**Kick-off: humanoid robot for the whole-body control group**

Our research group needs a full-size, torque-controlled walking humanoid for its own experiments in balance, stepping and remote handling. We will build two a year in our workshop and with outside suppliers. Students will take it apart often.

**What it is.** 33 body axes and two three-fingered hands.

**Size and mass.** It goes through our doors upright: at most 2.0 m tall and 0.9 m wide with the arms hanging. The crane trolley allows 120 kg.

**Work**
- Carry 3 kg in each hand, also with the arm straight out. Reach at least 800 mm from shoulder to fingertip.
- Stand through two-hour sessions with both knees bent 40°.
- Stand for a moment on one leg with that knee bent 60°.
- Turn every leg joint at 180°/s or faster, so that it can catch a stumble.

**What it must fit**
- It always works under our crane, on four slack 10 mm ropes, two in front and two behind. A fall into them puts 2,500 N on each pair.
- The supply on the floor gives 48 V at 30 A, 80 A for a moment, and 24 V at 20 A, through one tether.
- Our control software commands the axes over EtherCAT.

**Safety.** Emergency stops to ISO 13850 on the robot and on the operator's desk take all drive power away. The computer must stay on, so that we keep the log.

**Environment.** A dry, heated laboratory.

**Cost.** Aim for 200,000 euros a robot in bought and made parts. There is no budget for tooling.

Please bring a layout with the load cases, and say openly where it falls short.

The designer's answer:

**What standing on one leg asks of a joint**

I plan on 100 kg, and 106 kg with both hands full, which is 1,040 N.

- One leg, knee bent 60°: thigh and shank each lean 30°. With 350 mm limbs the knee stands 175 mm ahead of the load line: 1,040 × 0.175 = 182 N m.
- Both legs, knees bent 40°: 520 × 0.35 × sin 20° = 62 N m a knee, for hours.
- Hip roll on one leg, trunk upright: 1,040 × 0.1025 = 107 N m.
- Ankle pitch with the weight on the toe's edge, 183 mm ahead: 190 N m.

These set the limb length. Thighs and shanks of 400 mm would still pass the door, but the knee would need 208 N m.

**One leg drive for fifteen joints**

A size 25 strain wave set at 100:1 gives 87 N m all day, 204 N m at repeated peaks and 369 N m for a moment. The next size down stops at 107 N m at repeated peaks. A frameless 85 mm motor gives 1.4 N m, and 4.5 N m at its peak; times 100 that is 140 and 450 N m before losses. I cap the joint at 335 N m, for catches only.

Two other ratios lose:

- A 9:1 planetary would be easier to push back, but 182 N m then needs 20 N m from the motor.
- At 160:1, 180°/s means 4,800 rpm, and the motor turns 4,300 rpm at 48 V. At 100:1 it is 3,000 rpm.

The drive is a drum 94 mm across and 100 mm long. A 50 × 80 × 13 crossed roller bearing carries the output. Sixteen M4 screws on a 75 mm circle hold the reducer's ring. At 7 kN preload and a friction of 0.1 they pass 16 × 700 × 0.0375 = 420 N m.

**Torque without torque sensors**

The cost aim decides this. A sensor in each of 33 joints would be a large bill, so torque is set by motor current. The price is that reducer friction blurs small torques.

**Axes that meet at hip, ankle and waist**

Drives placed one after another would set neighbouring axes at least a drum's 94 mm apart, and lengthen the leg without lengthening the stride. Push rods at the ankle would need 190 / 0.05 = 3.8 kN on a 50 mm lever, and a second family of actuators.

I make the pitch drive's housing the cross of a gimbal. It has a trunnion in front and a clevis behind, where the roll drive takes hold. The same cross serves both hips, both ankles and the waist.

Each pitch drive and knee sits between two 9 mm cheeks. One is bolted to the hub; the other runs on a thin 30 × 42 × 7 bearing. Two 6 mm dowels, 56 mm apart, take the drive cheek's torque into the limb: 335 / 0.056 = 6.0 kN each, or 212 MPa in shear, which hardened pins bear, and about 125 MPa on the 8 mm of hole that each fills on either side, a quarter of 7075-T6's yield.

**Limbs that carry their own electronics**

A closed tube would be the simplest thigh, but it would shut in the servo drives' heat. I use a milled shell in front and two 16 mm frames behind, open at the back. Two servo drives with fans ride between the frames. The room is dry, so open fans will do.

**Arms sized by 3 kg held straight out**

The load sits 840 mm from the shoulder.

| Joint | From 3 kg | All day | Peak |
|---|---|---|---|
| Shoulder | 24.7 N m | 50 | 105 |
| Elbow | 14.4 N m | 24 | 54 |
| Wrist bend | 6.5 N m | 5 | 11 |

The arm's own weight comes on top. At the elbow I estimate 21 N m in all, still to be tested. The elbow's drive would already be too weak at the shoulder. The wrist gets a closed size 11 gearhead and a flat motor, and works above its all-day rating. I chose that to keep mass off the end of the arm, but a lasting hold needs, before release, wrist gearheads rated all day for the 6.5 N m and the hand's own weight on top. They will be wider and heavier, and the elbow has only 3 N m to spare, so the wrist must be redrawn round them, and elbow and shoulder worked out again.

A broad inner strut carries the forearm. A slim outer one steadies the elbow on a bearing.

**Hands**

A thumb and two fingers each have a 105 N linear actuator that curls three bones through couplers, and a servo that swings the digit sideways. Heavy things lie on a padded wedge and the fingers.

**Hanging from the ropes**

The 8 mm breastplate has a slot for each front rope and is one piece with the upper parts of the shoulder drums. Sixteen M4 × 60 screws clamp it to the deck. A pull of 2,500 N gives each 156 N, and its 88 mm lever adds about 520 N to the outermost: 0.7 kN against 7 kN of preload. The rear ropes pass through rounded eyes in the 10 mm back plate, which also holds the waist's roll drive.

Since the robot never leaves the ropes, I leave out brakes. It folds when power goes. Folding limbs can crush a hand, so before release the crane needs a fence beyond the robot's reach, swinging in its ropes included, a gate switch that works the safety relay as the stops do, and a lock that frees the gate only once drive power is off and the robot has come to rest. That takes floor space in the laboratory.

**Making two a year**

Without tooling money, castings and mouldings are out. Structural pieces are milled or turned aluminium; steel of the same shape would weigh 2.8 times as much. Most highly loaded pieces are 7075-T6. Bulky ones such as pelvis, feet and deck are 6061-T6. Hands, helmet and hoods are printed in PA12, which needs no mould for their hollow shapes. Finger couplers are laser-cut from stainless sheet.

Bought parts include motors, reducers, bearings, servo drives, force sensors, computer, cameras, and the finger actuators and servos.

**Power, signals and the stop**

Every body motor has its own EtherCAT servo drive. Eight fused 48 V branches feed them, and supply and bus run on from drive to drive. A leg therefore needs one supply cable past the hip. The arms' drives stay in the chest, and on each arm the leads of the six axes from shoulder roll to wrist share a 22 mm sleeve. At joints the cables hang in bows.

Roll and pitch joints of legs and waist, and the knees, have absolute encoders at the output, so the robot knows their position at power-up. The other axes home on proximity sensors.

Either stop works a safety relay in the floor supply. That opens a contactor in the 48 V line, takes the torque from every servo drive through its safe-torque-off inputs, and switches off the hands' 12 V converter. The computer runs on the 24 V line. A shunt regulator takes the braking energy.

**Building and opening it**

Most strain wave drives are built on the bench. The arms' four twist drives close over caps that are already bolted to the arm, and the seven drives that hang in a plate get their ring's screws with that plate. Pelvis, waist and chest come first, then arms, head and legs. A bearing cheek slides off its bearing once its screws are out, and the computer comes off from behind with four screws.

**Check against the brief**

- 33 axes, two three-fingered hands: met; legs 12, waist 3, arms 16, neck 2.
- Torque control: by motor current; the error that friction leaves has still to be measured, and joints where it upsets the balance need torque sensors.
- Two a year, no tooling: met.
- Taking apart: limbs, covers and computer come off with screws; the drives' stators are bonded, and slide out only of a housing warmed to 150 °C. Students have still to try it.
- Height: met, 1,769 mm with straight legs.
- Width: met, 713 mm over the elbow covers and about 760 mm over the cables behind the hands, thumbs forward.
- Mass: 100 of 120 kg by estimate; to be weighed.
- Reach: met, 937 mm.
- 3 kg, arm out: missed as a lasting hold, because the wrist exceeds 5 N m; short holds stay under its 11 N m peak. The shoulder's 50 N m leaves 25 for the arm's own weight, which must be summed from its masses before release; if it is more, the shoulder needs a larger drive. The fingers alone pinch an estimated 1 to 1.5 kg, so 3 kg must rest on the wedge too; both are to be tested.
- Two-hour stance: 62 of 87 N m; heating to be tested.
- One leg at 60°: met with the weight over the ankle or ahead of it, 182 of 204 N m at the knee and at most 190 at the ankle, if the weighing bears out the 100 kg; with the weight more than 21 mm behind the ankle, the knee passes 204 N m.
- Leg speed: met, 200°/s at hip yaw and roll, 250°/s elsewhere; speed under the torque of a catch is to be tested.
- Ropes: the breastplate's screws hold by calculation; both plates at their slots and eyes, and the deck's screws to the back plate, have still to be calculated, and a drop is to be tested.
- Supply: branches add up to 29 of 30 A at work; to be tested. What a catch draws of the 80 A is still to be worked out. At 24 V, computer (5 A), hands (5 A), branches and junction (9.3 A) can take 19.3 of 20 A before the converter's losses; to be measured.
- EtherCAT: met for the 33 body axes; the hands' servos and actuators take RS-485 from the computer.
- Stops: missed so far; the robot has its button, contactor and safe torque off, but the desk's button and the safety relay have still to be built into the floor supply, and the model lacks both. The circuit is to be tested on the ropes.
- Cost: not costed; bought and made parts must be priced against the 200,000 euros before release. Current-based torque, three sizes for 27 drives, and repeated crosses and cheeks serve it.

Other weak spots: no brakes, and an upper arm that winds up by an estimated 1.1° at the twist drive's peak. The model still has the size 11 wrist gearheads, with the wrist, elbow and shoulder drawn to suit them, and it lacks the crane's fence, gate switch and lock.

design.py (build123d, millimetres) builds the pieces and their assembly, and ends with product, the parts list, where each made piece names the folder of its shop programs. Part 1 of 5:

FILE: design.py
"""X is the robot's left, -y its front. Each link is drawn for the left side about its own joint, with the limb hanging."""

import math
from bisect import bisect
from collections import defaultdict
from itertools import accumulate, cycle
from typing import NamedTuple

from build123d import *


# ---------------------------------------------------------------- skeleton
HIP_X = 102.5  # from the middle to each hip
THIGH = SHANK = 350
ANKLE_Z = 160  # ankle over the floor
WAIST_Z = 300  # waist centre over the hips
GIRDLE_X, SHOULDER_Z = 149, 303  # girdle axis and shoulder line, from the waist centre
SHOULDER_X = 154  # girdle axis to shoulder centre
UPPER_ARM, FOREARM, WRIST = 350, 270, 52
NECK_Z = 390  # head pitch axis over the waist centre

X, Y, Z = Vector(1, 0, 0), Vector(0, 1, 0), Vector(0, 0, 1)
HERE = Location()
CUT = Mode.SUBTRACT
LEAD = 0.5  # lead-in chamfer of bores, spigots and seats
SLIP = 0.04  # play of a pilot or tongue, off the shaft
TIGHT = 0.016  # interference of a bearing's outer ring
GLUE = 0.06  # play of a bonded seat
REGISTER = 0.02  # play of what centres a strain wave set, off the shaft
NIP = 0.12  # an output bearing's seats are this much shallower than its nominal width, so that the screws clamp the narrowest ring, 0.1 under, too
NARROW = 0.075  # its rings as delivered, under their nominal width
GAP = 1.5  # between a drive's cap and the cheek beside it


# ---------------------------------------------------------------- sketches
def outline(plane, *corners):
    """A face on the plane with corners (u, v) or (u, v, radius)."""
    if sum(a[0] * b[1] - a[1] * b[0] for a, b in zip(corners, corners[1:] + corners[:1])) < 0:
        corners = corners[::-1]
    spots, turns = [Vector(*c[:2]) for c in corners], []
    for k, (at, corner) in enumerate(zip(spots, corners)):
        back, on = (spots[k - 1] - at).normalized(), (spots[(k + 1) % len(spots)] - at).normalized()
        radius, half = (*corner, 0)[2], math.acos(max(-1, min(1, back.dot(on)))) / 2
        leg = radius / math.tan(half)
        turns.append((at + back * leg, radius and at + (back + on).normalized() * radius * (1 / math.sin(half) - 1), at + on * leg))
    edges = []
    for k, (start, middle, end) in enumerate(turns):
        after = turns[(k + 1) % len(turns)][0]
        if (after - end).dot(spots[(k + 1) % len(spots)] - spots[k]) < -1e-4:
            raise ValueError(f"the radii at {corners[k]} and the next corner overlap")
        if middle:
            edges.append(Edge.make_three_point_arc(start, middle, end))
        if (after - end).length > 1e-6:
            edges.append(Edge.make_line(end, after))
    return plane * Face(Wire(edges))


def both(*half):
    """The corners of one half, and their mirror images about u = 0."""
    return (*half, *((-c[0], *c[1:]) for c in half[::-1] if c[0]))


def box(plane, u0, u1, v0, v1, radius=0):
    return outline(plane, (u0, v0, radius), (u1, v0, radius), (u1, v1, radius), (u0, v1, radius))


def disc(plane, d, u=0, v=0):
    return plane * Pos(u, v) * Face(Wire.make_circle(d / 2))


def plan(z):
    """Seen from above: u is x, v is y; it extrudes along +z."""
    return Plane.XY.offset(z)


def front(y):
    """Seen from the front: u is x, v is z; it extrudes along -y."""
    return Plane.XZ.offset(-y)


def side(x):
    """Seen from the left: u is y, v is z; it extrudes along +x."""
    return Plane.YZ.offset(x)


def facing(way, at=(0, 0, 0), across=None):
    """A place whose z axis points along way."""
    return Location(Plane(origin=at, z_dir=way, x_dir=across))


def polar(radius, angle):
    return radius * math.cos(math.radians(angle)), radius * math.sin(math.radians(angle))


def chamfered(*steps):
    """The (radius, z) corners of a turned section given as (diameter, z) or (diameter, z, chamfer)."""
    spots, out = [Vector(s[0] / 2, s[1]) for s in steps], []
    for k, (at, step) in enumerate(zip(spots, steps)):
        ends = [at + (spots[j % len(spots)] - at).normalized() * step[2] for j in (k - 1, k + 1)] if len(step) > 2 else [at]
        out += [(end.X, end.Y) for end in ends]
    return out


def turn(*steps, at=HERE, mode=Mode.ADD):
    """Revolves a turned section about the z axis of at."""
    revolve(at * outline(Plane.XZ, *chamfered(*steps)), Axis.Z.located(at), mode=mode)


def sleeve(bore, d, z0, z1):
    return (bore, z0), (d, z0), (d, z1), (bore, z1)


def ring(bore, d, z0, z1):
    with BuildPart() as part:
        turn(*sleeve(bore, d, z0, z1))
    return part.part


def right_hand(piece):
    return mirror(piece, Plane.XZ)


# ---------------------------------------------------------------- screws and their holes. Cap screws are class 12.9, countersunk ones 10.9; those in metal go in with thread locker
TRIPOD = 6.35  # 1/4-20 UNC
PITCH = {2: 0.4, 2.5: 0.45, 3: 0.5, 4: 0.7, 5: 0.8, 6: 1, TRIPOD: 1.27}
CLEAR = {2: 2.4, 2.5: 2.9, 3: 3.4, 4: 4.5, 5: 5.5, 6: 6.6, TRIPOD: 7}
HEAD = {2: 3.8, 2.5: 4.5, 3: 5.5, 4: 7, 5: 8.5, 6: 10, TRIPOD: 9.5}  # ISO 4762, and ASME B18.3
COUNTERBORE = {2: 4.3, 2.5: 5.1, 3: 6.1, 4: 7.6, 5: 9.2, 6: 10.8}
CAP, SUNK, SELF = "ISO4762", "ISO10642", "TAPPING"


class Screws(NamedTuple):
    """A pattern of screws. A seat lies under a head, its z axis pointing out; grip is what the screw clamps, sink the counterbore over the seat."""

    d: float
    length: float
    grip: float
    seats: list
    sink: float = 0
    kind: str = CAP

    def on(self, *places):
        return self._replace(seats=[place * seat for place in places for seat in self.seats])

    def threads(self, depth):
        """The same pattern as the tapped holes of a bought unit."""
        return [{"male": False, "d": self.d, "pitch": PITCH[self.d], "from": (s * Pos(0, 0, -self.grip)).position, "to": (s * Pos(0, 0, -self.grip - depth)).position} for s in self.seats]


def seats(way, *points):
    return [facing(way, point) for point in points]


def circle(pcd, angles, z, way=Z):
    return seats(way, *((*polar(pcd / 2, a), z) for a in angles))


def radial(d, angles, z):
    return [facing((*polar(1, a), 0), (*polar(d / 2, a), z)) for a in angles]


def every(count, start=0):
    return [start + k * 360 / count for k in range(count)]


def sink_holes(places, *steps, thread=None, reamed=False):
    """Drilled holes, given as (diameter, z) steps along each place's z axis; thread is the size that they are tapped to."""
    tool = Solid.revolve(outline(Plane.XZ, (0, steps[0][1]), *((d / 2, z) for d, z in steps), (0, steps[-1][1])), 360, Axis.Z)
    with Locations(*places):
        add(tool, mode=CUT)


def drill(*patterns):
    """Clearance holes, counterbored or countersunk as the pattern says."""
    for s in patterns:
        hole, foot = (0.1 * round(11 * s.d + 1) if s.kind == SELF else CLEAR[s.d]), -s.grip - 0.3
        if s.kind == SUNK:
            sink_holes(s.seats, (2.24 * s.d + 2, 1), (hole, hole / 2 - 1.12 * s.d), (hole, foot))
        elif s.sink:
            sink_holes(s.seats, (COUNTERBORE[s.d], s.sink), (COUNTERBORE[s.d], 0), (hole, 0), (hole, foot))
        else:
            sink_holes(s.seats, (hole, 0), (hole, foot))


def tap(*patterns, through=0, pointed=False):
    """Tapped holes: blind, with the tap drill's run-out under the thread, or through a wall of that thickness. The drill's point is drawn where it comes near another hole."""
    for s in patterns:
        if s.kind == SELF:
            sink_holes(s.seats, (0.8 * s.d, 0), (0.8 * s.d, -s.length - 1.5))
            continue
        pitch = PITCH[s.d]
        end = -s.grip - through if through else -s.length - 1.6 * pitch
        core, foot = s.d - pitch, end - 2 * pitch
        run_out = () if through else ((core, end), (core, foot), *[(0.1, foot - 0.3 * core)] * pointed)
        sink_holes(s.seats, (s.d, -s.grip / 2), (s.d, end), *run_out, thread=s.d)


class Dowels(NamedTuple):
    """A pattern of hardened pins, m6, in reamed holes. A seat lies in the joint's face; the pin stands rise out of it, along the seat's z axis.
    The seats take the kinds in turn; a diamond pin's lands face along its seat's x axis."""

    d: float
    seats: list
    rise: float = 8
    kinds: tuple = ("Dowel",)

    on = Screws.on


DOWEL_L, DOWEL_OVER = 16, 0.008  # the middle of m6
DIAMOND_HEAD, DIAMOND_PLAY = {4: (9, 1.5), 6: (8, 2)}, 0.03  # by size, the length of a diamond pin's head and the width of its two lands; their play


def dowel_pair(d, way, one, other, rise=8):
    """A round pin that places the mate, and a diamond pin that clocks it and leaves the holes' distance free."""
    across = way.cross(Vector(other) - Vector(one))
    return Dowels(d, [facing(way, at, across) for at in (one, other)], rise, ("Dowel", "Diamond"))


def dowel_circle(d, pcd, angles, z, rise, way=Z):
    """Diamond pins round a spigot that centres the mate: they carry the torque, and leave their distance from the axis free."""
    return Dowels(d, [facing(way, (*polar(pcd / 2, a), z), (*polar(1, a - 90), 0)) for a in angles], rise, ("Diamond",))


def ream(*patterns, mate=False, through=0):
    """The holes that the pins are pressed into or, for the mate, those that go over them: blind, or through a wall of that thickness."""
    for s in patterns:
        end = -(through or (s.rise if mate else DOWEL_L - s.rise) + 0.5)
        sink_holes([seat * Rot(180 * mate, 0, 0) for seat in s.seats], (s.d, 0), (s.d, end), *(() if through else ((s.d - 0.2, end), (s.d - 0.2, end - 0.6))), reamed=True)


def make_hardened_dowel(d):
    with BuildPart() as pin:
        turn((0, 0), (d - 0.1 * d, 0), (d + DOWEL_OVER, 0.2 * d), (d + DOWEL_OVER, DOWEL_L, 0.3), (0, DOWEL_L))
    return pin.part


def make_diamond_pin(d):
    length, land = DIAMOND_HEAD[d]
    head, root, r = d - DIAMOND_PLAY, DOWEL_L - length, (d - DIAMOND_PLAY) / 2
    with BuildPart() as pin:
        turn((0, 0), (d - 0.1 * d, 0), (d + DOWEL_OVER, 0.2 * d), (d + DOWEL_OVER, root), (head, root), (head, DOWEL_L, LEAD), (0, DOWEL_L))
        for way in (1, -1):
            extrude(outline(plan(root), *both((0, way * 0.8 * r), (r, way * land / 2), (d, way * land / 2), (d, way * d))), length, mode=CUT)
    return pin.part


def make_screw(kind, d, length):
    with BuildPart() as screw:
        if kind == SUNK:
            turn((0, 0), (2.22 * d, 0), (d, -0.61 * d), (d, -length), (0, -length))
            extrude(outline(plan(0), *(polar(0.37 * d, a) for a in every(6))), -0.4 * d, mode=CUT)
        else:
            head, high = (1.9 * d, 0.8 * d) if kind == SELF else (HEAD[d], d)
            turn((0, high), (head, high, 0.1 * d), (head, 0), (d, 0), (d, -length), (0, -length))
            extrude(outline(plan(high), *(polar(0.47 * d, a) for a in every(6))), -0.55 * high, mode=CUT)
    return screw.part


# ---------------------------------------------------------------- sculpted bodies
def section(z, half, y0, y1, n, x=0):
    """An outline across z, from y0 to y1 and half wide each side of x. n: 2 an ellipse, 3 full, 6 nearly square."""
    y, deep, turns = (y0 + y1) / 2, (y1 - y0) / 2, [k * math.pi / 200 for k in range(401)]
    swell = lambda c: math.copysign(abs(round(c, 9)) ** (2 / n), c)
    fine = [Vector(x + half * swell(math.sin(t)), y + deep * swell(math.cos(t)), z) for t in turns]
    run = [0, *accumulate((b - a).length for a, b in zip(fine, fine[1:]))]
    spots = [(bisect(run, s := run[-1] * k / 24) - 1, s) for k in range(24)]
    points = [fine[i] + (fine[i + 1] - fine[i]) * ((s - run[i]) / (run[i + 1] - run[i])) for i, s in spots]
    return Face(Wire([Edge.make_spline(points, periodic=True, parameters=list(range(25)))]))


def sections(rows, count=12):
    """Sections at even steps through rows (z, half, y0, y1, n), on curves that never overshoot them."""
    steps = [math.hypot(b[0] - a[0], max(abs(v - u) for u, v in zip(a[1:4], b[1:4]))) for a, b in zip(rows, rows[1:])]
    rates = [[(v - u) / h for u, v in zip(a, b)] for a, b, h in zip(rows, rows[1:], steps)]
    slopes = [rates[0], *([2 * p * q / (p + q) if p * q > 0 else 0 for p, q in zip(a, b)] for a, b in zip(rates, rates[1:])), rates[-1]]
    out = []
    for i in range(count):
        s, k = i * sum(steps) / (count - 1), 0
        while k < len(steps) - 1 and s > steps[k]:
            s, k = s - steps[k], k + 1
        t, h = s / steps[k], steps[k]
        out.append(section(*((1 + 2 * t) * (1 - t) ** 2 * a + t * (1 - t) ** 2 * h * p + t * t * (3 - 2 * t) * b + t * t * (t - 1) * h * q for a, b, p, q in zip(rows[k], rows[k + 1], slopes[k], slopes[k + 1]))))
    return out


def rim_of(part, way, end=-1):
    """The edges round a piece's outermost face along an axis."""
    return part.faces().filter_by(way).group_by(way)[end].edges()


# ---------------------------------------------------------------- joint drives
class Drive(NamedTuple):
    """One size of joint drive. Its z axis runs inward from the output hub's face."""

    name: str
    d: float  # housing
    screw: float  # of ring, circular spline and output
    flange: tuple  # output hub: diameter, thickness, neck
    output: tuple  # its bolt circle and angles
    ring: tuple  # bearing ring: bolt circle, screws, seal's outside
    roller: tuple  # crossed roller bearing: bore, outside, width
    spline: tuple  # circular spline: outside, width, bolt circle, screws, as on the high-torque cup sets 25 and 20 and the plain cup set 17
    cup: tuple  # flexspline: outside, length to the spline, boss, bore, bolt circle, screws, their size
    wave: tuple  # wave generator: hub, its rise, bore, end screw
    ball: tuple  # shaft bearings: name, bore, inner ring, outside; of clearance C3, since both rings of the front one are pressed
    motor: tuple  # stack, end winding, stator's bore, rotor's bore; the stator is as wide as the spline
    base: tuple  # holes in a cap that carries the drive: bolt circle, angles, screw
    web: float  # housing's bore round the cup
    closing: int  # screws between housing and cap
    lead: float = 6  # its cable
    lid: float = 7  # the cap's thickness
    head_room: float = 1.5  # from the hub's face to the heads of the ring's screws, which the next link turns past
    foot: tuple = ()  # tapped holes in a cap that is bolted down from outside: bolt circle, angles, screw

    z_ring = property(lambda s: s.head_room + s.screw)
    z_roller = property(lambda s: s.flange[1] + 2.5)
    z_face = property(lambda s: s.z_roller + 1.5)  # of the housing: the bearing stands out of it, and centres the ring
    z_washer = property(lambda s: s.z_roller + s.roller[2])
    z_cup = property(lambda s: s.z_washer + 4)
    z_spline = property(lambda s: s.z_cup + s.cup[1])
    z_carrier = property(lambda s: s.z_spline + s.spline[1])
    z_wave = property(lambda s: s.z_carrier + s.wave[1])
    z_ball = property(lambda s: s.z_wave + 1.5)
    z_stack = property(lambda s: s.z_ball + BALL_WIDTH + 3.5)
    z_cap = property(lambda s: s.z_stack + s.motor[0] + s.motor[1] + 1)
    z_rear_ball = property(lambda s: s.length - 10)
    z_lead = property(lambda s: s.length - s.grommet / 2)
    z_sensor = property(lambda s: s.z_washer + 2.2)  # 0.5 clear of the flexspline
    length = property(lambda s: s.z_cap + s.lid)
    grommet = property(lambda s: s.lead + 4)
    half = property(lambda s: (s.length + GAP) / 2)  # from a fork's middle to each cheek


BALL_WIDTH = 5  # of the shaft bearings
PILOT_D, PILOT_H = 20, 2.5  # register in every output hub
SUPPORT = (30, 35.8, 42, 7)  # thin-section bearing: bore, inner ring, outside, width; it is bonded on its trunnion, and the cheek slides over it
TRUNNION_D, TRUNNION_H, SUPPORT_D, SUPPORT_LIP = SUPPORT[0] - 0.03, SUPPORT[3], SUPPORT[2] + 0.03, 39
TRUNNION_ROOT, SUPPORT_DEPTH = 33, TRUNNION_H + 0.5  # the shoulder that the inner ring is bonded against, and a seat in which the outer ring floats
ENCODER_D, ENCODER_T, ENCODER_HOLES, ENCODER_WINDOW = 25.4, 1.6, 20, 14  # rotor encoder board
ENCODER_NOTCH, ENCODER_LEAD = 5.5, 3  # where the notch in the board's edge begins, and the lead that dips through it
WIRE_WAY = (4.4, 3.4)  # width and depth of the open grooves in which an encoder's lead is laid with its plug on
ENCODER_RING, RING_SEAT = (21, 27, 5), 1.4  # bore, outside and height of an output encoder's ring, and the recess in the trunnion that centres it
MAGNET_D, MAGNET_H = 6, 4  # on the shaft's end, 0.8 under the encoder chip
FLOAT = 0.2  # end play of the rear shaft bearing
SENSOR_D, SENSOR_GROOVE = 3, (2.5, 1.6)  # homing sensor; width and depth of the groove for its lead
LEAD_ANGLE = 180  # where a drive's cable leaves
GROMMET_T = 2  # a grommet sits in a notch at the housing's end, and grips the cable

LEG = Drive("Leg drive", 94, 4, (76, 7, 60), (66, every(16, 11.25)), (87, 12, 68), (50, 80, 13), (85, 10, 75, 16), (63.5, 21.8, 40, 20, 30, 8, 6), (25, 5.2, 11, 6), ("6802", 15, 17.9, 24), (13, 5.5, 63, 51), (), 67, 4, lead=7)
ARM = Drive("Arm drive", 76, 3, (64, 6, 48), (56, [a + b for a in every(4) for b in (-21, -7, 7, 21)]), (70.5, 6, 56), (40, 65, 10), (70, 7.5, 62, 16), (50.8, 21.3, 32, 16, 24, 8, 5), (21, 4.7, 9, 5), ("6801", 12, 14.9, 21), (10, 5, 51, 40), (46, every(8, 22.5), 4), 54, 12, lid=9, head_room=2.5,
            foot=(60, [a + b for a in (90, 270) for b in (-60, -30, 30, 60)], 4))
ELBOW = Drive("Elbow drive", 66, 3, (52, 5, 40), (45, [a + b for a in every(4) for b in (-14, 14)]), (60.5, 6, 47), (30, 55, 10), (60, 6.5, 54, 12), (43.2, 20, 27.2, 10, 19, 6, 5), (18, 3, 6, 3), ("688", 8, 10.6, 16), (8, 4, 42, 30), (40, every(8, 22.5), 3), 46, 8)
STOCK_LENGTHS = (4, 5, 6, 8, 10, 12, 14, 16, 18, 20, 22, 25, 30, 35, 40, 45, 50, 55, 60)


def reaching(grip, thread):
    return min(length for length in STOCK_LENGTHS if length >= grip + thread - 0.01)


def ring_screws(s, plate=0):
    """They hold the bearing ring; with a plate of that thickness under their heads they mount the drive too."""
    grip = s.z_face - s.z_ring + plate
    return Screws(s.screw, reaching(grip, 1.5 * s.screw), grip, circle(s.ring[0], every(s.ring[1], 180 / s.ring[1]), s.z_ring - plate, -Z))


def output_screws(s, thick, sink=0, angles=None):
    """They hold a link of that thickness on the hub; sink is how far their heads are let in."""
    length = max(length for length in STOCK_LENGTHS if length <= thick - sink + s.flange[1] - 0.4)
    return Screws(s.screw, length, thick - sink, circle(s.output[0], angles or s.output[1], sink - thick, -Z), sink and sink + 1)


def cup_screws(s):
    boss = 0.084 * s.cup[0]
    grip = s.z_cup - s.z_washer + boss
    pcd, count, d = s.cup[4:]
    return Screws(d, reaching(grip, 1.5 * d), grip, circle(pcd, every(count, 180 / count), s.z_cup + boss))


CUP_DOWELS = dowel_circle(4, 34, (90, 270), LEG.z_washer, 9)  # through washer and flexspline, which the hub's spigot centres: friction alone would not pass the leg drive's peak


def spline_screws(s):
    grip = s.spline[1] + 4
    return Screws(s.screw, reaching(grip, 1.5 * s.screw), grip, circle(s.spline[2], every(s.spline[3], 180 / s.spline[3]), s.z_spline + grip), 15)


def wave_screw(s):
    return Screws(s.wave[3], reaching(0, 2 * s.wave[3] - 2), 0.3, seats(-Z, (0, 0, s.z_spline)))


def cap_screws(s):
    grip = (s.d - s.spline[0] - 1) / 2
    return Screws(3, reaching(grip, 5.5), grip, radial(s.d - 0.4, every(s.closing, 180 / s.closing), s.z_cap + 1.2 + s.lid / 5), kind=SUNK)


def base_screws(s):
    """From inside the cap into a link that carries the drive by its rear."""
    pcd, angles, d = s.base
    grip = s.lid - d - 0.2
    return Screws(d, reaching(grip, 1.5 * d), grip, circle(pcd, angles, s.length - grip, -Z), d + 0.2)


def foot_screws(s, thick):
    """From under a plate of that thickness into the cap of a drive that was closed on the bench."""
    pcd, angles, d = s.foot
    grip = thick - d - 0.5
    return Screws(d, reaching(grip, 2 * d), grip, circle(pcd, angles, s.length + grip), d + 0.5)


def drive_cover_screws(thick):
    return Screws(3, 16, thick, circle(41, every(3), LEG.length + thick), kind=SUNK)


def encoder_screws(z):
    return Screws(2, 5, ENCODER_T, circle(ENCODER_HOLES, (90, 270), z + ENCODER_T))


def hub_pilot(at):
    turn((0, 0), (PILOT_D - SLIP, 0), (PILOT_D - SLIP, PILOT_H, LEAD), (0, PILOT_H), at=at)


def housing_bore(s):
    seat = s.spline[0]
    return ((s.roller[1], s.z_face), (s.roller[1], s.z_washer - NIP), (s.web, s.z_washer - NIP), (s.web, s.z_spline), (seat, s.z_spline), (seat, s.z_cap), (seat + 1, s.z_cap), (seat + 1, s.length))


def housing_section(s):
    first, *steps, last = housing_bore(s)
    return (s.d, s.length, LEAD), (s.d, s.z_face, LEAD), (*first, LEAD), *steps, (*last, LEAD)


def housing_holes(s, homing=True):
    tap(ring_screws(s), spline_screws(s))
    drill(cap_screws(s))
    extrude(box(plan(s.length), -s.d, -s.spline[0] / 2 + 2, -s.grommet / 2, s.grommet / 2), -s.grommet, mode=CUT)
    if homing:
        wide, deep = SENSOR_GROOVE
        sink_holes(radial(s.d, [LEAD_ANGLE], s.z_sensor), (SENSOR_D + 0.1, 1), (SENSOR_D + 0.1, (s.web - s.d) / 2 - 1))
        extrude(box(side(deep - s.d / 2), -wide / 2, wide / 2, s.z_sensor - 1, s.z_lead, 1.2), -deep - 1, mode=CUT)


def bore_housing(s, homing=True):
    first, *steps, last = housing_bore(s)
    turn((0, first[1]), (first[0] + 2 * LEAD, first[1]), (first[0], first[1] + LEAD), *steps, (last[0], last[1] - LEAD), (last[0] + 2 * LEAD, last[1]), (0, last[1]), mode=CUT)
    housing_holes(s, homing)


BARREL_D, FOREARM_D = 86, 73
BARREL_SCREWS = Screws(3, 12, (BARREL_D - ARM.d) / 2 - 0.3, radial(BARREL_D - 0.6, [a + b for a in every(4, 45) for b in (-6, 6)], ARM.z_washer + 7), kind=SUNK)
FOREARM_SCREWS = Screws(3, 8, (FOREARM_D - ELBOW.d) / 2 - 0.5, radial(FOREARM_D - 1, (0, 120, 240), ELBOW.z_washer + 7), kind=SUNK)


def make_housing(s):
    with BuildPart() as housing:
        turn(*housing_section(s))
        housing_holes(s)
        if s in (ARM, ELBOW):
            tap(BARREL_SCREWS if s is ARM else FOREARM_SCREWS)
    return housing.part


def make_lead_grommet(s):
    half = s.grommet / 2
    with BuildPart() as grommet:  # slit, so that the cable goes in with its plug on
        extrude(box(plan(0), -half, half, -half, half), GROMMET_T)
        extrude(disc(plan(0), s.lead), GROMMET_T, mode=CUT)
        extrude(box(plan(0), 0, half, -0.6, 0.6), GROMMET_T, mode=CUT)
    return grommet.part


def bearing_ring_section(s):
    lip, d, pilot = s.z_roller - 2, s.d - SLIP, s.roller[1] + REGISTER
    return (d, s.z_face), (d, s.z_ring, LEAD), (s.flange[0] + 1, s.z_ring), (s.flange[0] + 1, lip), (s.ring[2], lip, 0.3), (s.ring[2], s.z_roller), (pilot, s.z_roller), (pilot, s.z_face, 0.3)


def make_bearing_ring(s):
    with BuildPart() as clamp:
        turn(*bearing_ring_section(s))
        drill(ring_screws(s))
    return clamp.part


def hub_section(s):
    d, thick, neck = s.flange
    tip = s.z_cup + 2.5
    return ((0, PILOT_H + 0.5), (PILOT_D, PILOT_H + 0.5), (PILOT_D, 0, LEAD), (d, 0, LEAD), (d, thick), (neck, thick), (neck, s.z_roller + NIP, 0.3), (s.roller[0], s.z_roller + NIP),
            (s.roller[0], s.z_washer, LEAD), (s.cup[3] - SLIP, s.z_washer), (s.cup[3] - SLIP, tip, LEAD), (0, tip))


def make_hub(s):
    with BuildPart() as hub:
        turn(*hub_section(s))
        tap(output_screws(s, 1), through=s.flange[1])
        tap(cup_screws(s))
        if s is LEG:
            ream(CUP_DOWELS)
    return hub.part


def washer_section(s):
    d = s.flange[2] - 1
    return (s.cup[3] + 0.2, s.z_washer), (d, s.z_washer, 0.3), (d, s.z_cup, 0.3), (s.cup[3] + 0.2, s.z_cup)


def make_hub_washer(s):
    with BuildPart() as washer:  # clamps the bearing's inner ring; the homing sensor sees its flat
        turn(*washer_section(s))
        drill(cup_screws(s))
        if s is LEG:
            ream(CUP_DOWELS, mate=True, through=s.z_cup - s.z_washer)
        extrude(box(plan(s.z_washer), -s.d, 1.5 - s.flange[2] / 2, -s.d, s.d), s.z_cup - s.z_washer, mode=CUT)
    return washer.part


def carrier_section(s):
    d, seat, top = s.spline[0] - REGISTER, s.ball[3] - TIGHT, s.z_ball + BALL_WIDTH
    return ((d, s.z_stack, 0.3), (d, s.z_carrier, LEAD), (s.web, s.z_carrier), (s.web, s.z_carrier + 1), (s.wave[0] + 2, s.z_carrier + 1), (s.wave[0] + 2, s.z_wave + 0.5),
            (seat - 2, s.z_wave + 0.5), (seat - 2, s.z_ball), (seat, s.z_ball), (seat, top, LEAD), (d - 2, top), (d - 2, s.z_stack))


def make_carrier(s):
    with BuildPart() as carrier:  # holds the front shaft bearing, and is the stator's shoulder
        turn(*carrier_section(s))
        turn(*sleeve(s.motor[2] - 3, s.spline[0] - REGISTER - 2, s.z_stack - s.motor[1] - 1, s.z_stack), mode=CUT)  # room for the end winding
        half = COUNTERBORE[s.screw] / 2 + 0.3
        for angle in every(s.spline[3], 180 / s.spline[3]):  # a notch for each screw's head
            extrude(Rot(0, 0, angle) * box(plan(s.z_carrier + 4), s.spline[2] / 2 - half, s.d, -half, half, half - 0.1), s.z_stack - s.z_carrier, mode=CUT)
        drill(spline_screws(s)._replace(sink=0))
    return carrier.part


def shaft_section(s):
    bore, seat, inner, drum = s.wave[2] - 0.02, s.ball[1] + TIGHT / 2, s.ball[2] - 0.4, s.motor[3]
    front_end, rear, end = s.z_ball + BALL_WIDTH, s.z_rear_ball, s.z_rear_ball + BALL_WIDTH
    return ((0, s.z_spline + 0.3), (bore, s.z_spline + 0.3, 0.3), (bore, s.z_wave), (seat, s.z_wave, 0.3), (seat, front_end), (inner, front_end), (inner, front_end + 0.6), (drum + 3, front_end + 0.6),
            (drum + 3, s.z_stack - 2), (drum - GLUE, s.z_stack - 2), (drum - GLUE, rear - 1.5, LEAD), (inner, rear - 1.5), (inner, rear), (seat, rear), (seat, end, 0.3), (0, end))


def shaft_flat(s):
    return 0.42 * s.wave[2]


def make_rotor_shaft(s):
    with BuildPart() as shaft:
        turn(*shaft_section(s))
        extrude(box(plan(s.z_spline), shaft_flat(s), s.wave[2], -s.wave[2], s.wave[2]), s.z_wave - s.z_spline - 1, mode=CUT)  # drives the wave generator
        tap(wave_screw(s))
        sink_holes(seats(Z, (0, 0, s.z_rear_ball + BALL_WIDTH)), (MAGNET_D + 0.1, 1), (MAGNET_D + 0.1, -1))
        if s is not ELBOW:
            sink_holes(circle((s.motor[3] + s.ball[2]) / 2, every(6), s.z_cap), (0.2 * s.motor[3] + 0.3, 0), (0.2 * s.motor[3] + 0.3, s.z_ball - s.z_cap))
    return shaft.part


def trunnion_section(z, seated=False):
    """From the face at z round the hollow trunnion that holds the encoder board; seated: it carries an output encoder's ring."""
    end, bore, seat = z + GAP + TRUNNION_H, ENCODER_D + 0.6, ENCODER_RING[1] + SLIP
    mouth = ((seat, end, 0.3), (seat, end - RING_SEAT), (bore, end - RING_SEAT)) if seated else ((bore, end),)
    return (TRUNNION_ROOT, z), (TRUNNION_ROOT, z + GAP), (TRUNNION_D, z + GAP), (TRUNNION_D, end, LEAD), *mouth, (bore, z), (ENCODER_WINDOW, z)


def trunnion_socket(at):
    """Centres a drive that stands on its cap, and clears the trunnion's shoulder; the cap's face lies at z = 0."""
    root, bore, end = TRUNNION_ROOT + 0.6, TRUNNION_D + SLIP, GAP + TRUNNION_H + 0.2
    turn((0, 0), (root, 0), (root, GAP + 0.2), (bore, GAP + 0.2), (bore, end), (0, end), at=at, mode=CUT)


def wire_way(z, reach):
    """The groove in the face at z, and the gap in the trunnion on it."""
    wide, deep = WIRE_WAY
    extrude(box(plan(z - deep), -reach, 0, -wide / 2, wide / 2), deep + GAP + TRUNNION_H, mode=CUT)


def cap_section(s):
    d, seat, back = s.spline[0] + 1 - REGISTER, s.ball[3] + 0.01, s.z_rear_ball + BALL_WIDTH + FLOAT
    boss = max(seat + 5, 24)
    relief = ((ENCODER_WINDOW, back + 0.5), (seat - 1.5, back + 0.5), (seat - 1.5, back)) if seat - 2 > ENCODER_WINDOW else ((ENCODER_WINDOW, back),)
    return (*trunnion_section(s.length, s is LEG), *relief, (seat, back), (seat, s.z_rear_ball, LEAD), (boss, s.z_rear_ball), (boss, s.z_cap), (d, s.z_cap, LEAD), (d, s.length, 0.3))


def phase_hole(s):
    return (s.spline[0] + s.motor[2]) / 4


def make_cap(s):
    with BuildPart() as cap:
        turn(*cap_section(s))
        tap(cap_screws(s))
        tap(encoder_screws(s.length), **({} if s is ELBOW else {"through": 5.5}))
        if s.base:
            drill(base_screws(s))
        else:
            tap(drive_cover_screws(1), through=s.lid)
        if s.foot:
            tap(foot_screws(s, DECK_T), through=s.lid)
        wire_way(s.length, s.d)
        half = s.lead / 2 + 0.5
        extrude(box(plan(s.z_cap), -s.d, half - phase_hole(s), -half, half, half - 0.1), s.lid, mode=CUT)  # open at the rim: the cap goes on over the phase leads
    return cap.part


def make_roller_ring(s, outer):
    bore, d, width = s.roller
    pitch, track, z = (bore + d) / 2, 0.26 * width, s.z_roller + width / 2
    z0, z1 = (s.z_roller, s.z_washer - NARROW) if outer else (s.z_roller + NARROW, s.z_washer)
    with BuildPart() as race:  # the row of crossed rollers is drawn as a ridge on the inner ring
        if outer:
            turn((pitch + 0.5, z0), (d, z0, LEAD), (d, z1, LEAD), (pitch + 0.5, z1), (pitch + 0.5, z + track), (pitch + 0.5 + 2 * track, z), (pitch + 0.5, z - track))
        else:
            turn((bore, z0, LEAD), (pitch - 0.5, z0), (pitch - 0.5, z - track), (pitch + 2 * track - 0.1, z), (pitch - 0.5, z + track), (pitch - 0.5, z1), (bore, z1, LEAD))
    return race.part


def make_seal(s):
    return ring(s.flange[2], s.ring[2], s.z_roller - 1.7, s.z_roller - 0.1)  # as fitted: free, its lip is 0.5 under the hub and its rim 0.3 over the ring


def make_circular_spline(s):
    with BuildPart() as spline:  # the fine teeth are drawn as smooth faces
        d = s.spline[0] - REGISTER / 2
        turn((s.cup[0] + 0.2, s.z_spline), (d, s.z_spline, LEAD), (d, s.z_carrier, LEAD), (s.cup[0] + 0.2, s.z_carrier))
        drill(spline_screws(s))
    return spline.part


def make_flexspline(s):
    d, _, boss, bore, *_ = s.cup
    wall, z = 0.012 * d, s.z_cup
    with BuildPart() as cup:
        turn((bore, z), (boss, z), (boss, z + wall / 2), (d - wall, z + wall / 2, 3 * wall), (d - wall, s.z_spline - wall), (d - 0.2, s.z_spline), (d - 0.2, s.z_carrier),
             (d - 3 * wall, s.z_carrier), (d - 3 * wall, z + 1.5 * wall, 2.5 * wall), (boss, z + 1.5 * wall), (boss, z + 7 * wall), (bore, z + 7 * wall))
        drill(cup_screws(s))
        if s is LEG:
            ream(CUP_DOWELS, mate=True, through=CUP_DOWELS.rise + 1)
    return cup.part


def make_wave_generator(s):
    d, top, bore = 0.955 * s.cup[0], s.z_carrier - 0.3, s.wave[2]
    with BuildPart() as plug:  # with its thin ball bearing; the ellipse of a few tenths is round here
        turn((bore, s.z_spline), (d, s.z_spline), (d, top), (0.91 * d, top), (0.91 * d, top - 2), (0.81 * d, top - 2), (0.81 * d, top), (s.wave[0], top), (s.wave[0], s.z_wave), (bore, s.z_wave))
        extrude(box(plan(s.z_spline), shaft_flat(s) + 0.02, 0.6 * bore, -0.3 * bore, 0.3 * bore), s.z_wave - s.z_spline - 1.2)
    return plug.part


def make_end_screw(s):
    d, length = wave_screw(s)[:2]
    with BuildPart() as screw:
        turn((0, 0.55 * d), (1.1 * d, 0.55 * d), (1.75 * d, 0.2 * d), (2.3 * d, 0.2 * d), (2.3 * d, 0), (d, 0), (d, -length, 0.1 * d), (0, -length))
        extrude(outline(plan(0.55 * d), *(polar(0.37 * d, a) for a in every(6))), -0.35 * d, mode=CUT)
    return screw.part


def make_stator(s):
    return ring(s.motor[2], s.spline[0] - GLUE, s.z_stack, s.z_stack + s.motor[0])


def make_windings(s):
    stack, high, bore, _ = s.motor
    with BuildPart() as coils:
        for root, way in ((s.z_stack, -1), (s.z_stack + stack, 1)):
            turn((bore + 2.6, root), (s.spline[0] - 4, root), (s.spline[0] - 4, root + way * high, 1.2), (bore + 2.6, root + way * high, 1.2))
    return coils.part


def make_rotor(s):
    return ring(s.motor[3], s.motor[2] - 1.2, s.z_stack - 2, s.z_stack + s.motor[0] + 2)


def make_ball_ring(bore, inner, d, width, outer):
    return ring(inner + 0.2, d, 0, width) if outer else ring(bore, inner, 0, width)


def sensor_reach(s):
    return (s.d - s.flange[2]) / 2


def make_homing_sensor(s):
    return ring(0, SENSOR_D, -sensor_reach(s), -SENSOR_GROOVE[1])


def make_encoder_board():
    with BuildPart() as board:
        extrude(disc(plan(0), ENCODER_D), ENCODER_T)
        sink_holes(encoder_screws(0).seats, (2.2, 0), (2.2, -ENCODER_T))
        extrude(box(plan(0), ENCODER_NOTCH, ENCODER_D, -WIRE_WAY[0] / 2, WIRE_WAY[0] / 2, 1), ENCODER_T, mode=CUT)
    return board.part


# ---------------------------------------------------------------- gimbals of hip, ankle and waist
PITCH_AT = facing(X, (-LEG.half, 0, 0), -Y)  # a pitch drive, its output toward the middle and its cable to the rear
TONGUE_Y, TONGUE_H, TONGUE_DISC = 61, 32, 8  # the cross's rear face, and the tongue in it
CLEVIS_H, CLEVIS_W, CLEVIS_Y, CLEVIS_LEAD = 54, 56, LEG.d / 2 + 0.5, 1  # its floor, and the lead-in of its jaws
TONGUE_PLAY, JAW_BAND = 0.06, 0.02  # play off the tongue, which the screws take up; its flats and the jaws lie within this, plus or minus
TONGUE_PILOT = 2.5  # depth of the bore in that floor, which centres the cross on the roll drive
ROLL_AT = facing(Y, (0, TONGUE_Y + TONGUE_DISC, 0), -Z)
PLATE_T, DRIVE_SEAT = 10, 2  # a drive that is mounted by its bearing ring stands this deep in its plate
REAR_Y = TONGUE_Y + TONGUE_DISC + LEG.z_ring + DRIVE_SEAT - PLATE_T  # inner faces of a bracket's plates
FRONT_Y = -52
BRACKET_Z, BRACKET_T, BRACKET_W = 78, 21, 96  # the plate that joins them
TONGUE_SCREWS = Screws(5, 20, (CLEVIS_H - TONGUE_H) / 2, [facing(way * Z, (x, TONGUE_Y - 6.5, way * CLEVIS_H / 2)) for x in (-12, 12) for way in (1, -1)])
TONGUE_HUB_SCREWS = output_screws(LEG, TONGUE_DISC, 4).on(ROLL_AT)
ROLL_SCREWS = ring_screws(LEG, PLATE_T - DRIVE_SEAT - 4)._replace(sink=5).on(ROLL_AT)
EDGE_Z = BRACKET_Z + BRACKET_T / 2
FRONT_SCREWS = Screws(5, 16, 5, seats(-Y, *((x, FRONT_Y - 5, EDGE_Z) for x in (-27, -9, 9, 27))), 6)
REAR_SCREWS = Screws(5, 16, 5, seats(Y, *((x, REAR_Y + 5, EDGE_Z) for x in (-27, -9, 9, 27))), 6)
FRONT_DOWELS = dowel_pair(4, -Y, *((x, FRONT_Y, EDGE_Z) for x in (-18, 18)), 7)  # they line the front bearing up with the drive's
REAR_DOWELS = dowel_pair(6, Y, *((x, REAR_Y, EDGE_Z) for x in (-40, 40)))  # they take the roll drive's torque
COVER_D, COVER_T = 76, 6
COVER_SCREWS = Screws(3, 8, 2.8, circle(66, every(6, 30), 2.8), 4)
COVER_SPIGOT = 1.5  # centres a cover, and the reader in it, on the bearing
READER_D, READER_Z = 35, 3.2  # the reader's chip stands 0.6 off the encoder ring


def support_seat(at, thick):
    """Seat of a support bearing in a cheek whose inner face lies at z = 0; the bearing goes in from that face."""
    turn((0, 0), (SUPPORT_D + 2 * LEAD, 0), (SUPPORT_D, LEAD), (SUPPORT_D, SUPPORT_DEPTH), (SUPPORT_LIP, SUPPORT_DEPTH), (SUPPORT_LIP, thick), (0, thick), at=at, mode=CUT)


def cover_section():
    spigot, pocket = SUPPORT_LIP - SLIP, READER_D + SLIP
    return (0, COVER_T), (COVER_D, COVER_T, 1), (COVER_D, 0), (spigot, 0), (spigot, -COVER_SPIGOT, 0.3), (pocket, -COVER_SPIGOT, 0.3), (pocket, READER_Z + 1), (0, READER_Z + 1)


def make_bearing_cover():
    with BuildPart() as cover:
        turn(*cover_section())
        drill(COVER_SCREWS)
        extrude(box(plan(WIRE_WAY[1]), -COVER_D, 0, -WIRE_WAY[0] / 2, WIRE_WAY[0] / 2), -COVER_T, mode=CUT)
    return cover.part


def make_encoder_reader():
    with BuildPart() as reader:
        extrude(disc(plan(READER_Z + 1), READER_D), -1)
        extrude(box(plan(READER_Z), sum(ENCODER_RING[:2]) / 4 - 2.5, sum(ENCODER_RING[:2]) / 4 + 2.5, -3, 3), -1)
    return reader.part


def in_drive(at):
    return at.inverse()


def make_cross_housing():
    link = in_drive(PITCH_AT)
    flanks = (-48, 19), (-30, 36), (0, 40), (22, 41.4), (43, CLEVIS_H / 2, 12), (TONGUE_Y, CLEVIS_H / 2, 2)
    with BuildPart() as cross:  # a pitch drive's housing, with a trunnion in front and a clevis for the roll drive behind
        turn(*sleeve(0, LEG.d, LEG.z_face, LEG.length))
        extrude(link * outline(side(-CLEVIS_W / 2), *flanks, *((y, -z, *r) for y, z, *r in flanks[::-1])), CLEVIS_W)
        jaw = (CLEVIS_Y, TONGUE_H / 2), (TONGUE_Y - CLEVIS_LEAD, TONGUE_H / 2), (TONGUE_Y, TONGUE_H / 2 + CLEVIS_LEAD)
        extrude(link * outline(side(-CLEVIS_W / 2), *jaw, *((y, -z) for y, z in jaw[::-1])), CLEVIS_W, mode=CUT)
        extrude(link * disc(front(CLEVIS_Y), PILOT_D), TONGUE_PILOT, mode=CUT)
        tip, seat = TRUNNION_H + PLATE_T - CHEEK_T - FRONT_Y, ENCODER_RING[1] + SLIP
        turn((0, LEG.d / 2), (TRUNNION_ROOT, LEG.d / 2), (TRUNNION_ROOT, -FRONT_Y), (TRUNNION_D, -FRONT_Y), (TRUNNION_D, tip, LEAD), (seat, tip), (seat, tip - RING_SEAT), (0, tip - RING_SEAT), at=link * facing(-Y))
        drill(TONGUE_SCREWS.on(link))
        bore_housing(LEG, homing=False)
    return cross.part


def tongue_section():
    top, pilot = CLEVIS_Y + 0.5 - TONGUE_Y - TONGUE_DISC, PILOT_D - REGISTER
    tip = top - TONGUE_PILOT
    return (0, PILOT_H), (PILOT_D - SLIP, PILOT_H, LEAD), (PILOT_D - SLIP, 0), (LEG.flange[0], 0, LEAD), (LEG.flange[0], -TONGUE_DISC), (54, -TONGUE_DISC), (54, top), (pilot, top), (pilot, tip, LEAD), (0, tip)


def make_cross_tongue():
    link = in_drive(ROLL_AT)
    with BuildPart() as tongue:
        turn(*tongue_section())
        for way in (1, -1):
            extrude(link * box(front(TONGUE_Y), -40, 40, way * (TONGUE_H - TONGUE_PLAY) / 2, way * 40), 20, mode=CUT)
        drill(TONGUE_HUB_SCREWS.on(link))
        tap(TONGUE_SCREWS.on(link))
    return tongue.part


NOSE_AT = facing(-Y, (0, FRONT_Y, 0), -Z)


def make_front_plate():
    with BuildPart() as plate:
        extrude(outline(front(FRONT_Y), *both((38, BRACKET_Z + BRACKET_T, 2), (38, 72, 30), (32, 50, 40), (39, 22, 40), (39, -39, 39))), PLATE_T)
        support_seat(NOSE_AT, PLATE_T)
        drill(FRONT_SCREWS)
        ream(FRONT_DOWELS, mate=True)
        sink_holes(seats(-Y, *((x, FRONT_Y - PLATE_T, 42) for x in (-24, 24))), (4, 0), (4, -PLATE_T))  # for cable ties
        tap(COVER_SCREWS.on(NOSE_AT * Pos(0, 0, PLATE_T)), through=PLATE_T)
    return plate.part


def drive_seat(at):
    """The opening for a leg drive's hub in a plate, and the recess that centres its bearing ring."""
    top = LEG.z_ring + DRIVE_SEAT
    turn((0, top), (LEG.d, top), (LEG.d, LEG.z_ring), (LEG.flange[0] + 1, LEG.z_ring), (LEG.flange[0] + 1, top - PLATE_T), (0, top - PLATE_T), at=at, mode=CUT)


def roll_seat():
    drive_seat(ROLL_AT)
    drill(ROLL_SCREWS)


def make_rear_plate():
    with BuildPart() as plate:
        extrude(outline(front(REAR_Y + PLATE_T), *both((BRACKET_W / 2, BRACKET_Z + BRACKET_T, 2), (49, 20), (49, -49, 49))), PLATE_T)
        roll_seat()
        drill(REAR_SCREWS)
        ream(REAR_DOWELS, mate=True, through=PLATE_T)
    return plate.part


def bracket_bridge():
    extrude(box(plan(BRACKET_Z), -BRACKET_W / 2, BRACKET_W / 2, FRONT_Y, REAR_Y, 4), BRACKET_T)
    extrude(disc(plan(BRACKET_Z), 50), 13, mode=CUT)
    tap(FRONT_SCREWS, REAR_SCREWS)
    ream(FRONT_DOWELS, REAR_DOWELS)


PELVIS_Z, PELVIS_FLOOR = 102, PLATE_T  # underside over the hip centres
YAW_AT = facing(Z, (0, 0, PELVIS_Z + PELVIS_FLOOR - DRIVE_SEAT - LEG.z_ring), -Y)
YAW_Z = YAW_AT.position.Z
YAW_HUB_SCREWS = output_screws(LEG, YAW_Z - BRACKET_Z, YAW_Z - BRACKET_Z - 14).on(YAW_AT)
YAW_SCREWS = ring_screws(LEG, PELVIS_FLOOR - DRIVE_SEAT - 4)._replace(sink=5).on(YAW_AT)


def make_hip_bridge():
    with BuildPart() as bridge:
        bracket_bridge()
        extrude(disc(plan(YAW_Z), LEG.flange[0]), BRACKET_Z + BRACKET_T - YAW_Z)
        hub_pilot(YAW_AT)
        drill(YAW_HUB_SCREWS)
    return bridge.part


DRIVE_COVER_T, DRIVE_COVER_BOSS = GAP + TRUNNION_H + 2, 50
COVER_TOP = LEG.length + DRIVE_COVER_T


def drive_cover_section():
    root, step = TRUNNION_ROOT + 0.6, LEG.length + GAP + 0.2
    return (0, COVER_TOP), (LEG.d, COVER_TOP, 1), (LEG.d, LEG.length), (root, LEG.length), (root, step), (TRUNNION_D + 0.1, step, LEAD), (TRUNNION_D + 0.1, COVER_TOP - 1.8), (0, COVER_TOP - 1.8)


def make_drive_cover():
    with BuildPart() as cover:  # over the encoder of a drive whose cap lies open
        turn(*drive_cover_section())
        turn(*sleeve(DRIVE_COVER_BOSS, LEG.d - 6, LEG.length, COVER_TOP - 2), mode=CUT)
        drill(drive_cover_screws(DRIVE_COVER_T))
    return cover.part


def make_ankle_hood():
    half, start = LEG.d / 2 + 3, LEG.z_carrier
    with BuildPart() as hood:
        extrude(box(plan(start), -half, half, -half, half, 6), COVER_TOP + 1 - start)
        extrude(box(plan(start + 3), 2 - half, half - 2, 2 - half, half - 2, 4), COVER_TOP - start - 4, mode=CUT)
        extrude(disc(plan(start), LEG.d + 0.6), 3, mode=CUT)
        turn(*sleeve(TRUNNION_D + 0.6, DRIVE_COVER_BOSS, LEG.length, COVER_TOP - 1))
        extrude(disc(plan(LEG.length), TRUNNION_ROOT + 0.8), GAP + 0.5, mode=CUT)
        drill(drive_cover_screws(DRIVE_COVER_T + 1))
        extrude(box(plan(start), -half, 4 - half, -5, 5), LEG.length + 2 - start, mode=CUT)  # for the cable
    return hood.part


# ---------------------------------------------------------------- thigh and shank
CHEEK_T, CHEEK_D, CHEEK_L, CHEEK_PAD = 9, 86, 124, 84  # the pad begins that far from the axis
FRAME_X, TUBE = 24, 16  # inner face of a tube frame, and its tubes
FLANK = FRAME_X + TUBE
SHELL_Y = -18  # rear edge of a shell
CHEEK_SCREWS = Screws(5, 25, 14, seats(X, *((FLANK + 14, y, z) for y in (-27, 27) for z in (-94, -112))), 8)
CHEEK_DOWELS = Dowels(6, seats(-X, *((FLANK, y, -103) for y in (-28, 28))))  # they take the joint's torque into shell and frame

CHEEK_HUB_SCREWS = output_screws(LEG, CHEEK_T, 4).on(PITCH_AT)
SUPPORT_AT = facing(X, (LEG.half, 0, 0), Z)
TURNED = Rot(0, 0, 180)
UPTURNED = Rot(0, 180, 0)


def cheek():
    half = CHEEK_D / 2
    extrude(outline(side(LEG.half), *both((half, half, half), (half, -25, 80), (38, -62, 120), (44, -CHEEK_L, 7), (22, -CHEEK_L, 8), (0, -106, 22))), CHEEK_T)
    chamfer(rim_of(BuildPart._get_context(), Axis.X), 2)
    for way in (1, -1):
        extrude(outline(side(FLANK), (way * 19, -CHEEK_PAD - 2, 5), (way * 37, -CHEEK_PAD - 2, 5), (way * 39, -119, 5), (way * 21, -119, 5)), LEG.half - FLANK)
    drill(CHEEK_SCREWS)
    ream(CHEEK_DOWELS)


def make_drive_cheek():
    with BuildPart() as plate:
        cheek()
        hub_pilot(TURNED * PITCH_AT)
        drill(CHEEK_HUB_SCREWS.on(TURNED))
    return plate.part


def make_bearing_cheek():
    with BuildPart() as plate:
        cheek()
        support_seat(SUPPORT_AT, CHEEK_T)
        tap(COVER_SCREWS.on(SUPPORT_AT * Pos(0, 0, CHEEK_T)), through=CHEEK_T)
    return plate.part


KNEE_TOP, FLANGE_T = 50, 12
THIGH_END = KNEE_TOP + FLANGE_T - THIGH
THIGH_RUNG, SHANK_RUNG = -205, -178  # height of each cross tube
THIGH_ROWS = [(-76, 44, -48, 24, 3.2), (-115, 49, -57, 24, 3), (-155, 50, -61, 24, 2.8), (-205, 44, -56, 20, 2.8), (-250, 37, -47, 14, 3), (THIGH_END, 34, -40, 10, 3.2)]
SHANK_ROWS = [(-56, 46, -47, 20, 3.6), (-95, 49, -54, 20, 3.2), (-135, 49, -58, 20, 3), (-180, 45, -57, 16, 3), (-225, 44, -52, 16, 3.4), (-272, 43, -44, 16, 4)]
THIGH_FOOT = (6, 35)  # front and rear of a frame's foot
RUNG_SCREWS = lambda z: Screws(4, 22, 14, seats(-Y, *((way * (FRAME_X + TUBE / 2), SHELL_Y - 14, z) for way in (1, -1))), 30)
FLANGE_SCREWS = Screws(5, 18, 6.5, seats(-Z, *((x, -26, THIGH_END - 6.5) for x in (-24, 24))), 6)
FRAME_FOOT_SCREWS = Screws(5, 22, TUBE, [facing(way * X, (way * FLANK, 24, THIGH_END - FLANGE_T / 2)) for way in (1, -1)])
FRAME_FOOT_DOWELS = Dowels(6, [facing(way * X, (way * FRAME_X, 14, THIGH_END - FLANGE_T / 2)) for way in (1, -1)])  # they take the frames' side of the knee's torque
KNEE_SCREWS = Screws(6, 14, 6, seats(Z, *((x, y, THIGH_END - 6) for x, y in ((-7, -22), (7, -22), (-7, 27), (7, 27)))), 7)
TRAY_T = 5
TRAY_SCREWS = lambda z: Screws(3, 12, TRAY_T, seats(-X, *((FRAME_X - TRAY_T, y, z) for y in (4, 22))))
AT_ANKLE = Pos(0, 0, -SHANK) * Rot(180, 0, 0)


def shell(rows, rung):
    loft(sections(rows))
    hollow = [(z, 21 - 3 * (half < 40), y0 + 6, -y0 - 20, 2.6) for z, half, y0, _, _ in rows]
    loft(sections([(hollow[0][0] + 1, *hollow[0][1:]), *hollow[1:-1], (hollow[-1][0] - 1, *hollow[-1][1:])]), mode=CUT)
    extrude(box(front(SHELL_Y), -60, 60, rows[-1][0] - 5, 0), -60, mode=CUT)
    drill(RUNG_SCREWS(rung))


def cheek_flats(at):
    for turned in (HERE, TURNED):
        extrude(at * turned * outline(front(80), (FLANK, 0), (FLANK, -CHEEK_L - 1, 6), (60, -CHEEK_L - 1), (60, 0)), 160, mode=CUT)


def make_thigh_shell():
    with BuildPart() as thigh:
        shell(THIGH_ROWS, THIGH_RUNG)
        cheek_flats(HERE)
        extrude(disc(front(0), 100, 0, -42), 70, mode=CUT)  # clears the hip's front plate
        tap(CHEEK_SCREWS.on(HERE, TURNED), FLANGE_SCREWS)
        ream(CHEEK_DOWELS.on(HERE, TURNED), mate=True)
    return thigh.part


def make_shank_shell():
    with BuildPart() as shank:
        shell(SHANK_ROWS, SHANK_RUNG)
        cheek_flats(HERE)
        cheek_flats(AT_ANKLE)
        extrude(outline(front(-38), *both((34, -70, 3.2), (0, -97, 40))), 30, mode=CUT)  # window under the knee
        extrude(disc(front(0), 100, 0, 38 - SHANK), 70, mode=CUT)  # clears the ankle's front plate
        tap(CHEEK_SCREWS.on(HERE, TURNED, AT_ANKLE, AT_ANKLE * TURNED))
        ream(CHEEK_DOWELS.on(HERE, TURNED, AT_ANKLE, AT_ANKLE * TURNED), mate=True)
    return shank.part


def tube_frame(corners, rung, round_edges):
    extrude(outline(side(-TUBE / 2), *corners), TUBE)
    part = BuildPart._get_context()
    fillet([e for end in (0, -1) for e in rim_of(part, Axis.X, end) if round_edges(e.center())], 0.4 * TUBE)
    centred = Pos(-FRAME_X - TUBE / 2, 0, 0)
    tap(RUNG_SCREWS(rung).on(centred))
    tap(TRAY_SCREWS(rung).on(centred), through=TUBE)
    return centred


def make_thigh_frame():
    low, high, (toe, heel) = THIGH_RUNG - TUBE / 2, THIGH_RUNG + TUBE / 2, THIGH_FOOT
    corners = [(19, -84, 8), (46, -84, 20), (72, -140, 60), (66, -200, 120), (heel, THIGH_END + 16, 40), (heel, THIGH_END - FLANGE_T), (toe, THIGH_END - FLANGE_T), (toe, THIGH_END + 4, 14),
               (44, low, 5), (SHELL_Y, low), (SHELL_Y, high), (49, high, 7), (55, -143, 40), (44, -121, 8), (19, -121, 8)]
    with BuildPart() as frame:
        centred = tube_frame(corners, THIGH_RUNG, lambda c: c.Y > SHELL_Y + 0.1 and c.Z > THIGH_END + 0.1 - FLANGE_T)
        tap(CHEEK_SCREWS.on(centred), through=TUBE)
        drill(FRAME_FOOT_SCREWS.on(centred))
        ream(CHEEK_DOWELS.on(centred), FRAME_FOOT_DOWELS.on(centred), mate=True, through=TUBE)
    return frame.part


def make_shank_frame():
    low, high = SHANK_RUNG - TUBE / 2, SHANK_RUNG + TUBE / 2
    corners = [(18, -85, 8), (36, -85, 8), (40, -118, 60), (66, -178, 90), (44, -232, 60), (38, -265, 8), (18, -265, 8), (18, -229, 8), (28, -227, 5), (45, low, 5), (SHELL_Y, low), (SHELL_Y, high), (45, high, 5), (25, -124, 8), (18, -120, 8)]
    with BuildPart() as frame:
        centred = tube_frame(corners, SHANK_RUNG, lambda c: c.Y > SHELL_Y + 0.1)
        tap(CHEEK_SCREWS.on(centred, centred * AT_ANKLE), through=TUBE)
        ream(CHEEK_DOWELS.on(centred, centred * AT_ANKLE), mate=True, through=TUBE)
    return frame.part


def make_thigh_flange():
    with BuildPart() as flange:
        extrude(box(plan(THIGH_END), -44, 44, -42, 36, 5), -FLANGE_T)
        chamfer(rim_of(flange, Axis.Z), 2)
        for way in (1, -1):  # the frames' feet stand in these notches
            extrude(box(plan(THIGH_END), way * FRAME_X, way * 60, THIGH_FOOT[0] - 2.1, 60, 2), -FLANGE_T, mode=CUT)
        drill(FLANGE_SCREWS, KNEE_SCREWS)
        tap(FRAME_FOOT_SCREWS)
        ream(FRAME_FOOT_DOWELS)
    return flange.part


def make_knee_housing():
    link, r = in_drive(PITCH_AT), LEG.d / 2
    with BuildPart() as knee:
        turn(*sleeve(0, LEG.d, LEG.z_face, LEG.length))
        extrude(link * outline(side(-38), (-42, KNEE_TOP), (0.2 - r, 2), (r - 1, 8), (36, KNEE_TOP)), 76)
        tap(KNEE_SCREWS.on(link * Pos(0, 0, THIGH)))
        bore_housing(LEG, homing=False)
    return knee.part


BIG_SERVO, SMALL_SERVO = (46, 62, 22), (30, 47, 20)  # width, length and height of the servo drives
SERVO_SOCKETS = {"in": -1, "motor": 0, "out": 1}  # their places across a drive's end
FAN, FAN_T, FAN_HOLES = 40, 10, 32


def fan_screws(*corners):
    return Screws(3, 16, FAN_T, seats(Z, *((x * FAN_HOLES / 2, y * FAN_HOLES / 2, FAN_T) for x, y in corners)))


ON_SINK = Pos(0, 0, BIG_SERVO[2])
LEG_FAN_SCREWS = fan_screws((-1, -1), (1, 1)).on(ON_SINK)


def servo_screws(size):
    return Screws(3, 8, 3, seats(Z, *((0, way * (size[1] / 2 - 3.5), 3) for way in (1, -1))))


def servo_socket(size, name):
    """The mouth of a socket, facing out. All drives have one plan: 48 V, logic supply and bus come in, the motor's lead leaves, and the next drive is fed; the fan has a socket of its own."""
    wide, long, high = size
    if name == "fan":
        return facing(-X, (-wide / 2, -8, high - 11), Y) if size is BIG_SERVO else facing(Z, (0, -8, high), X)
    return facing(Y, (SERVO_SOCKETS[name] * (wide - 1.5) / 3, long / 2 - 7.5, 0.75 * high - 3), -X)
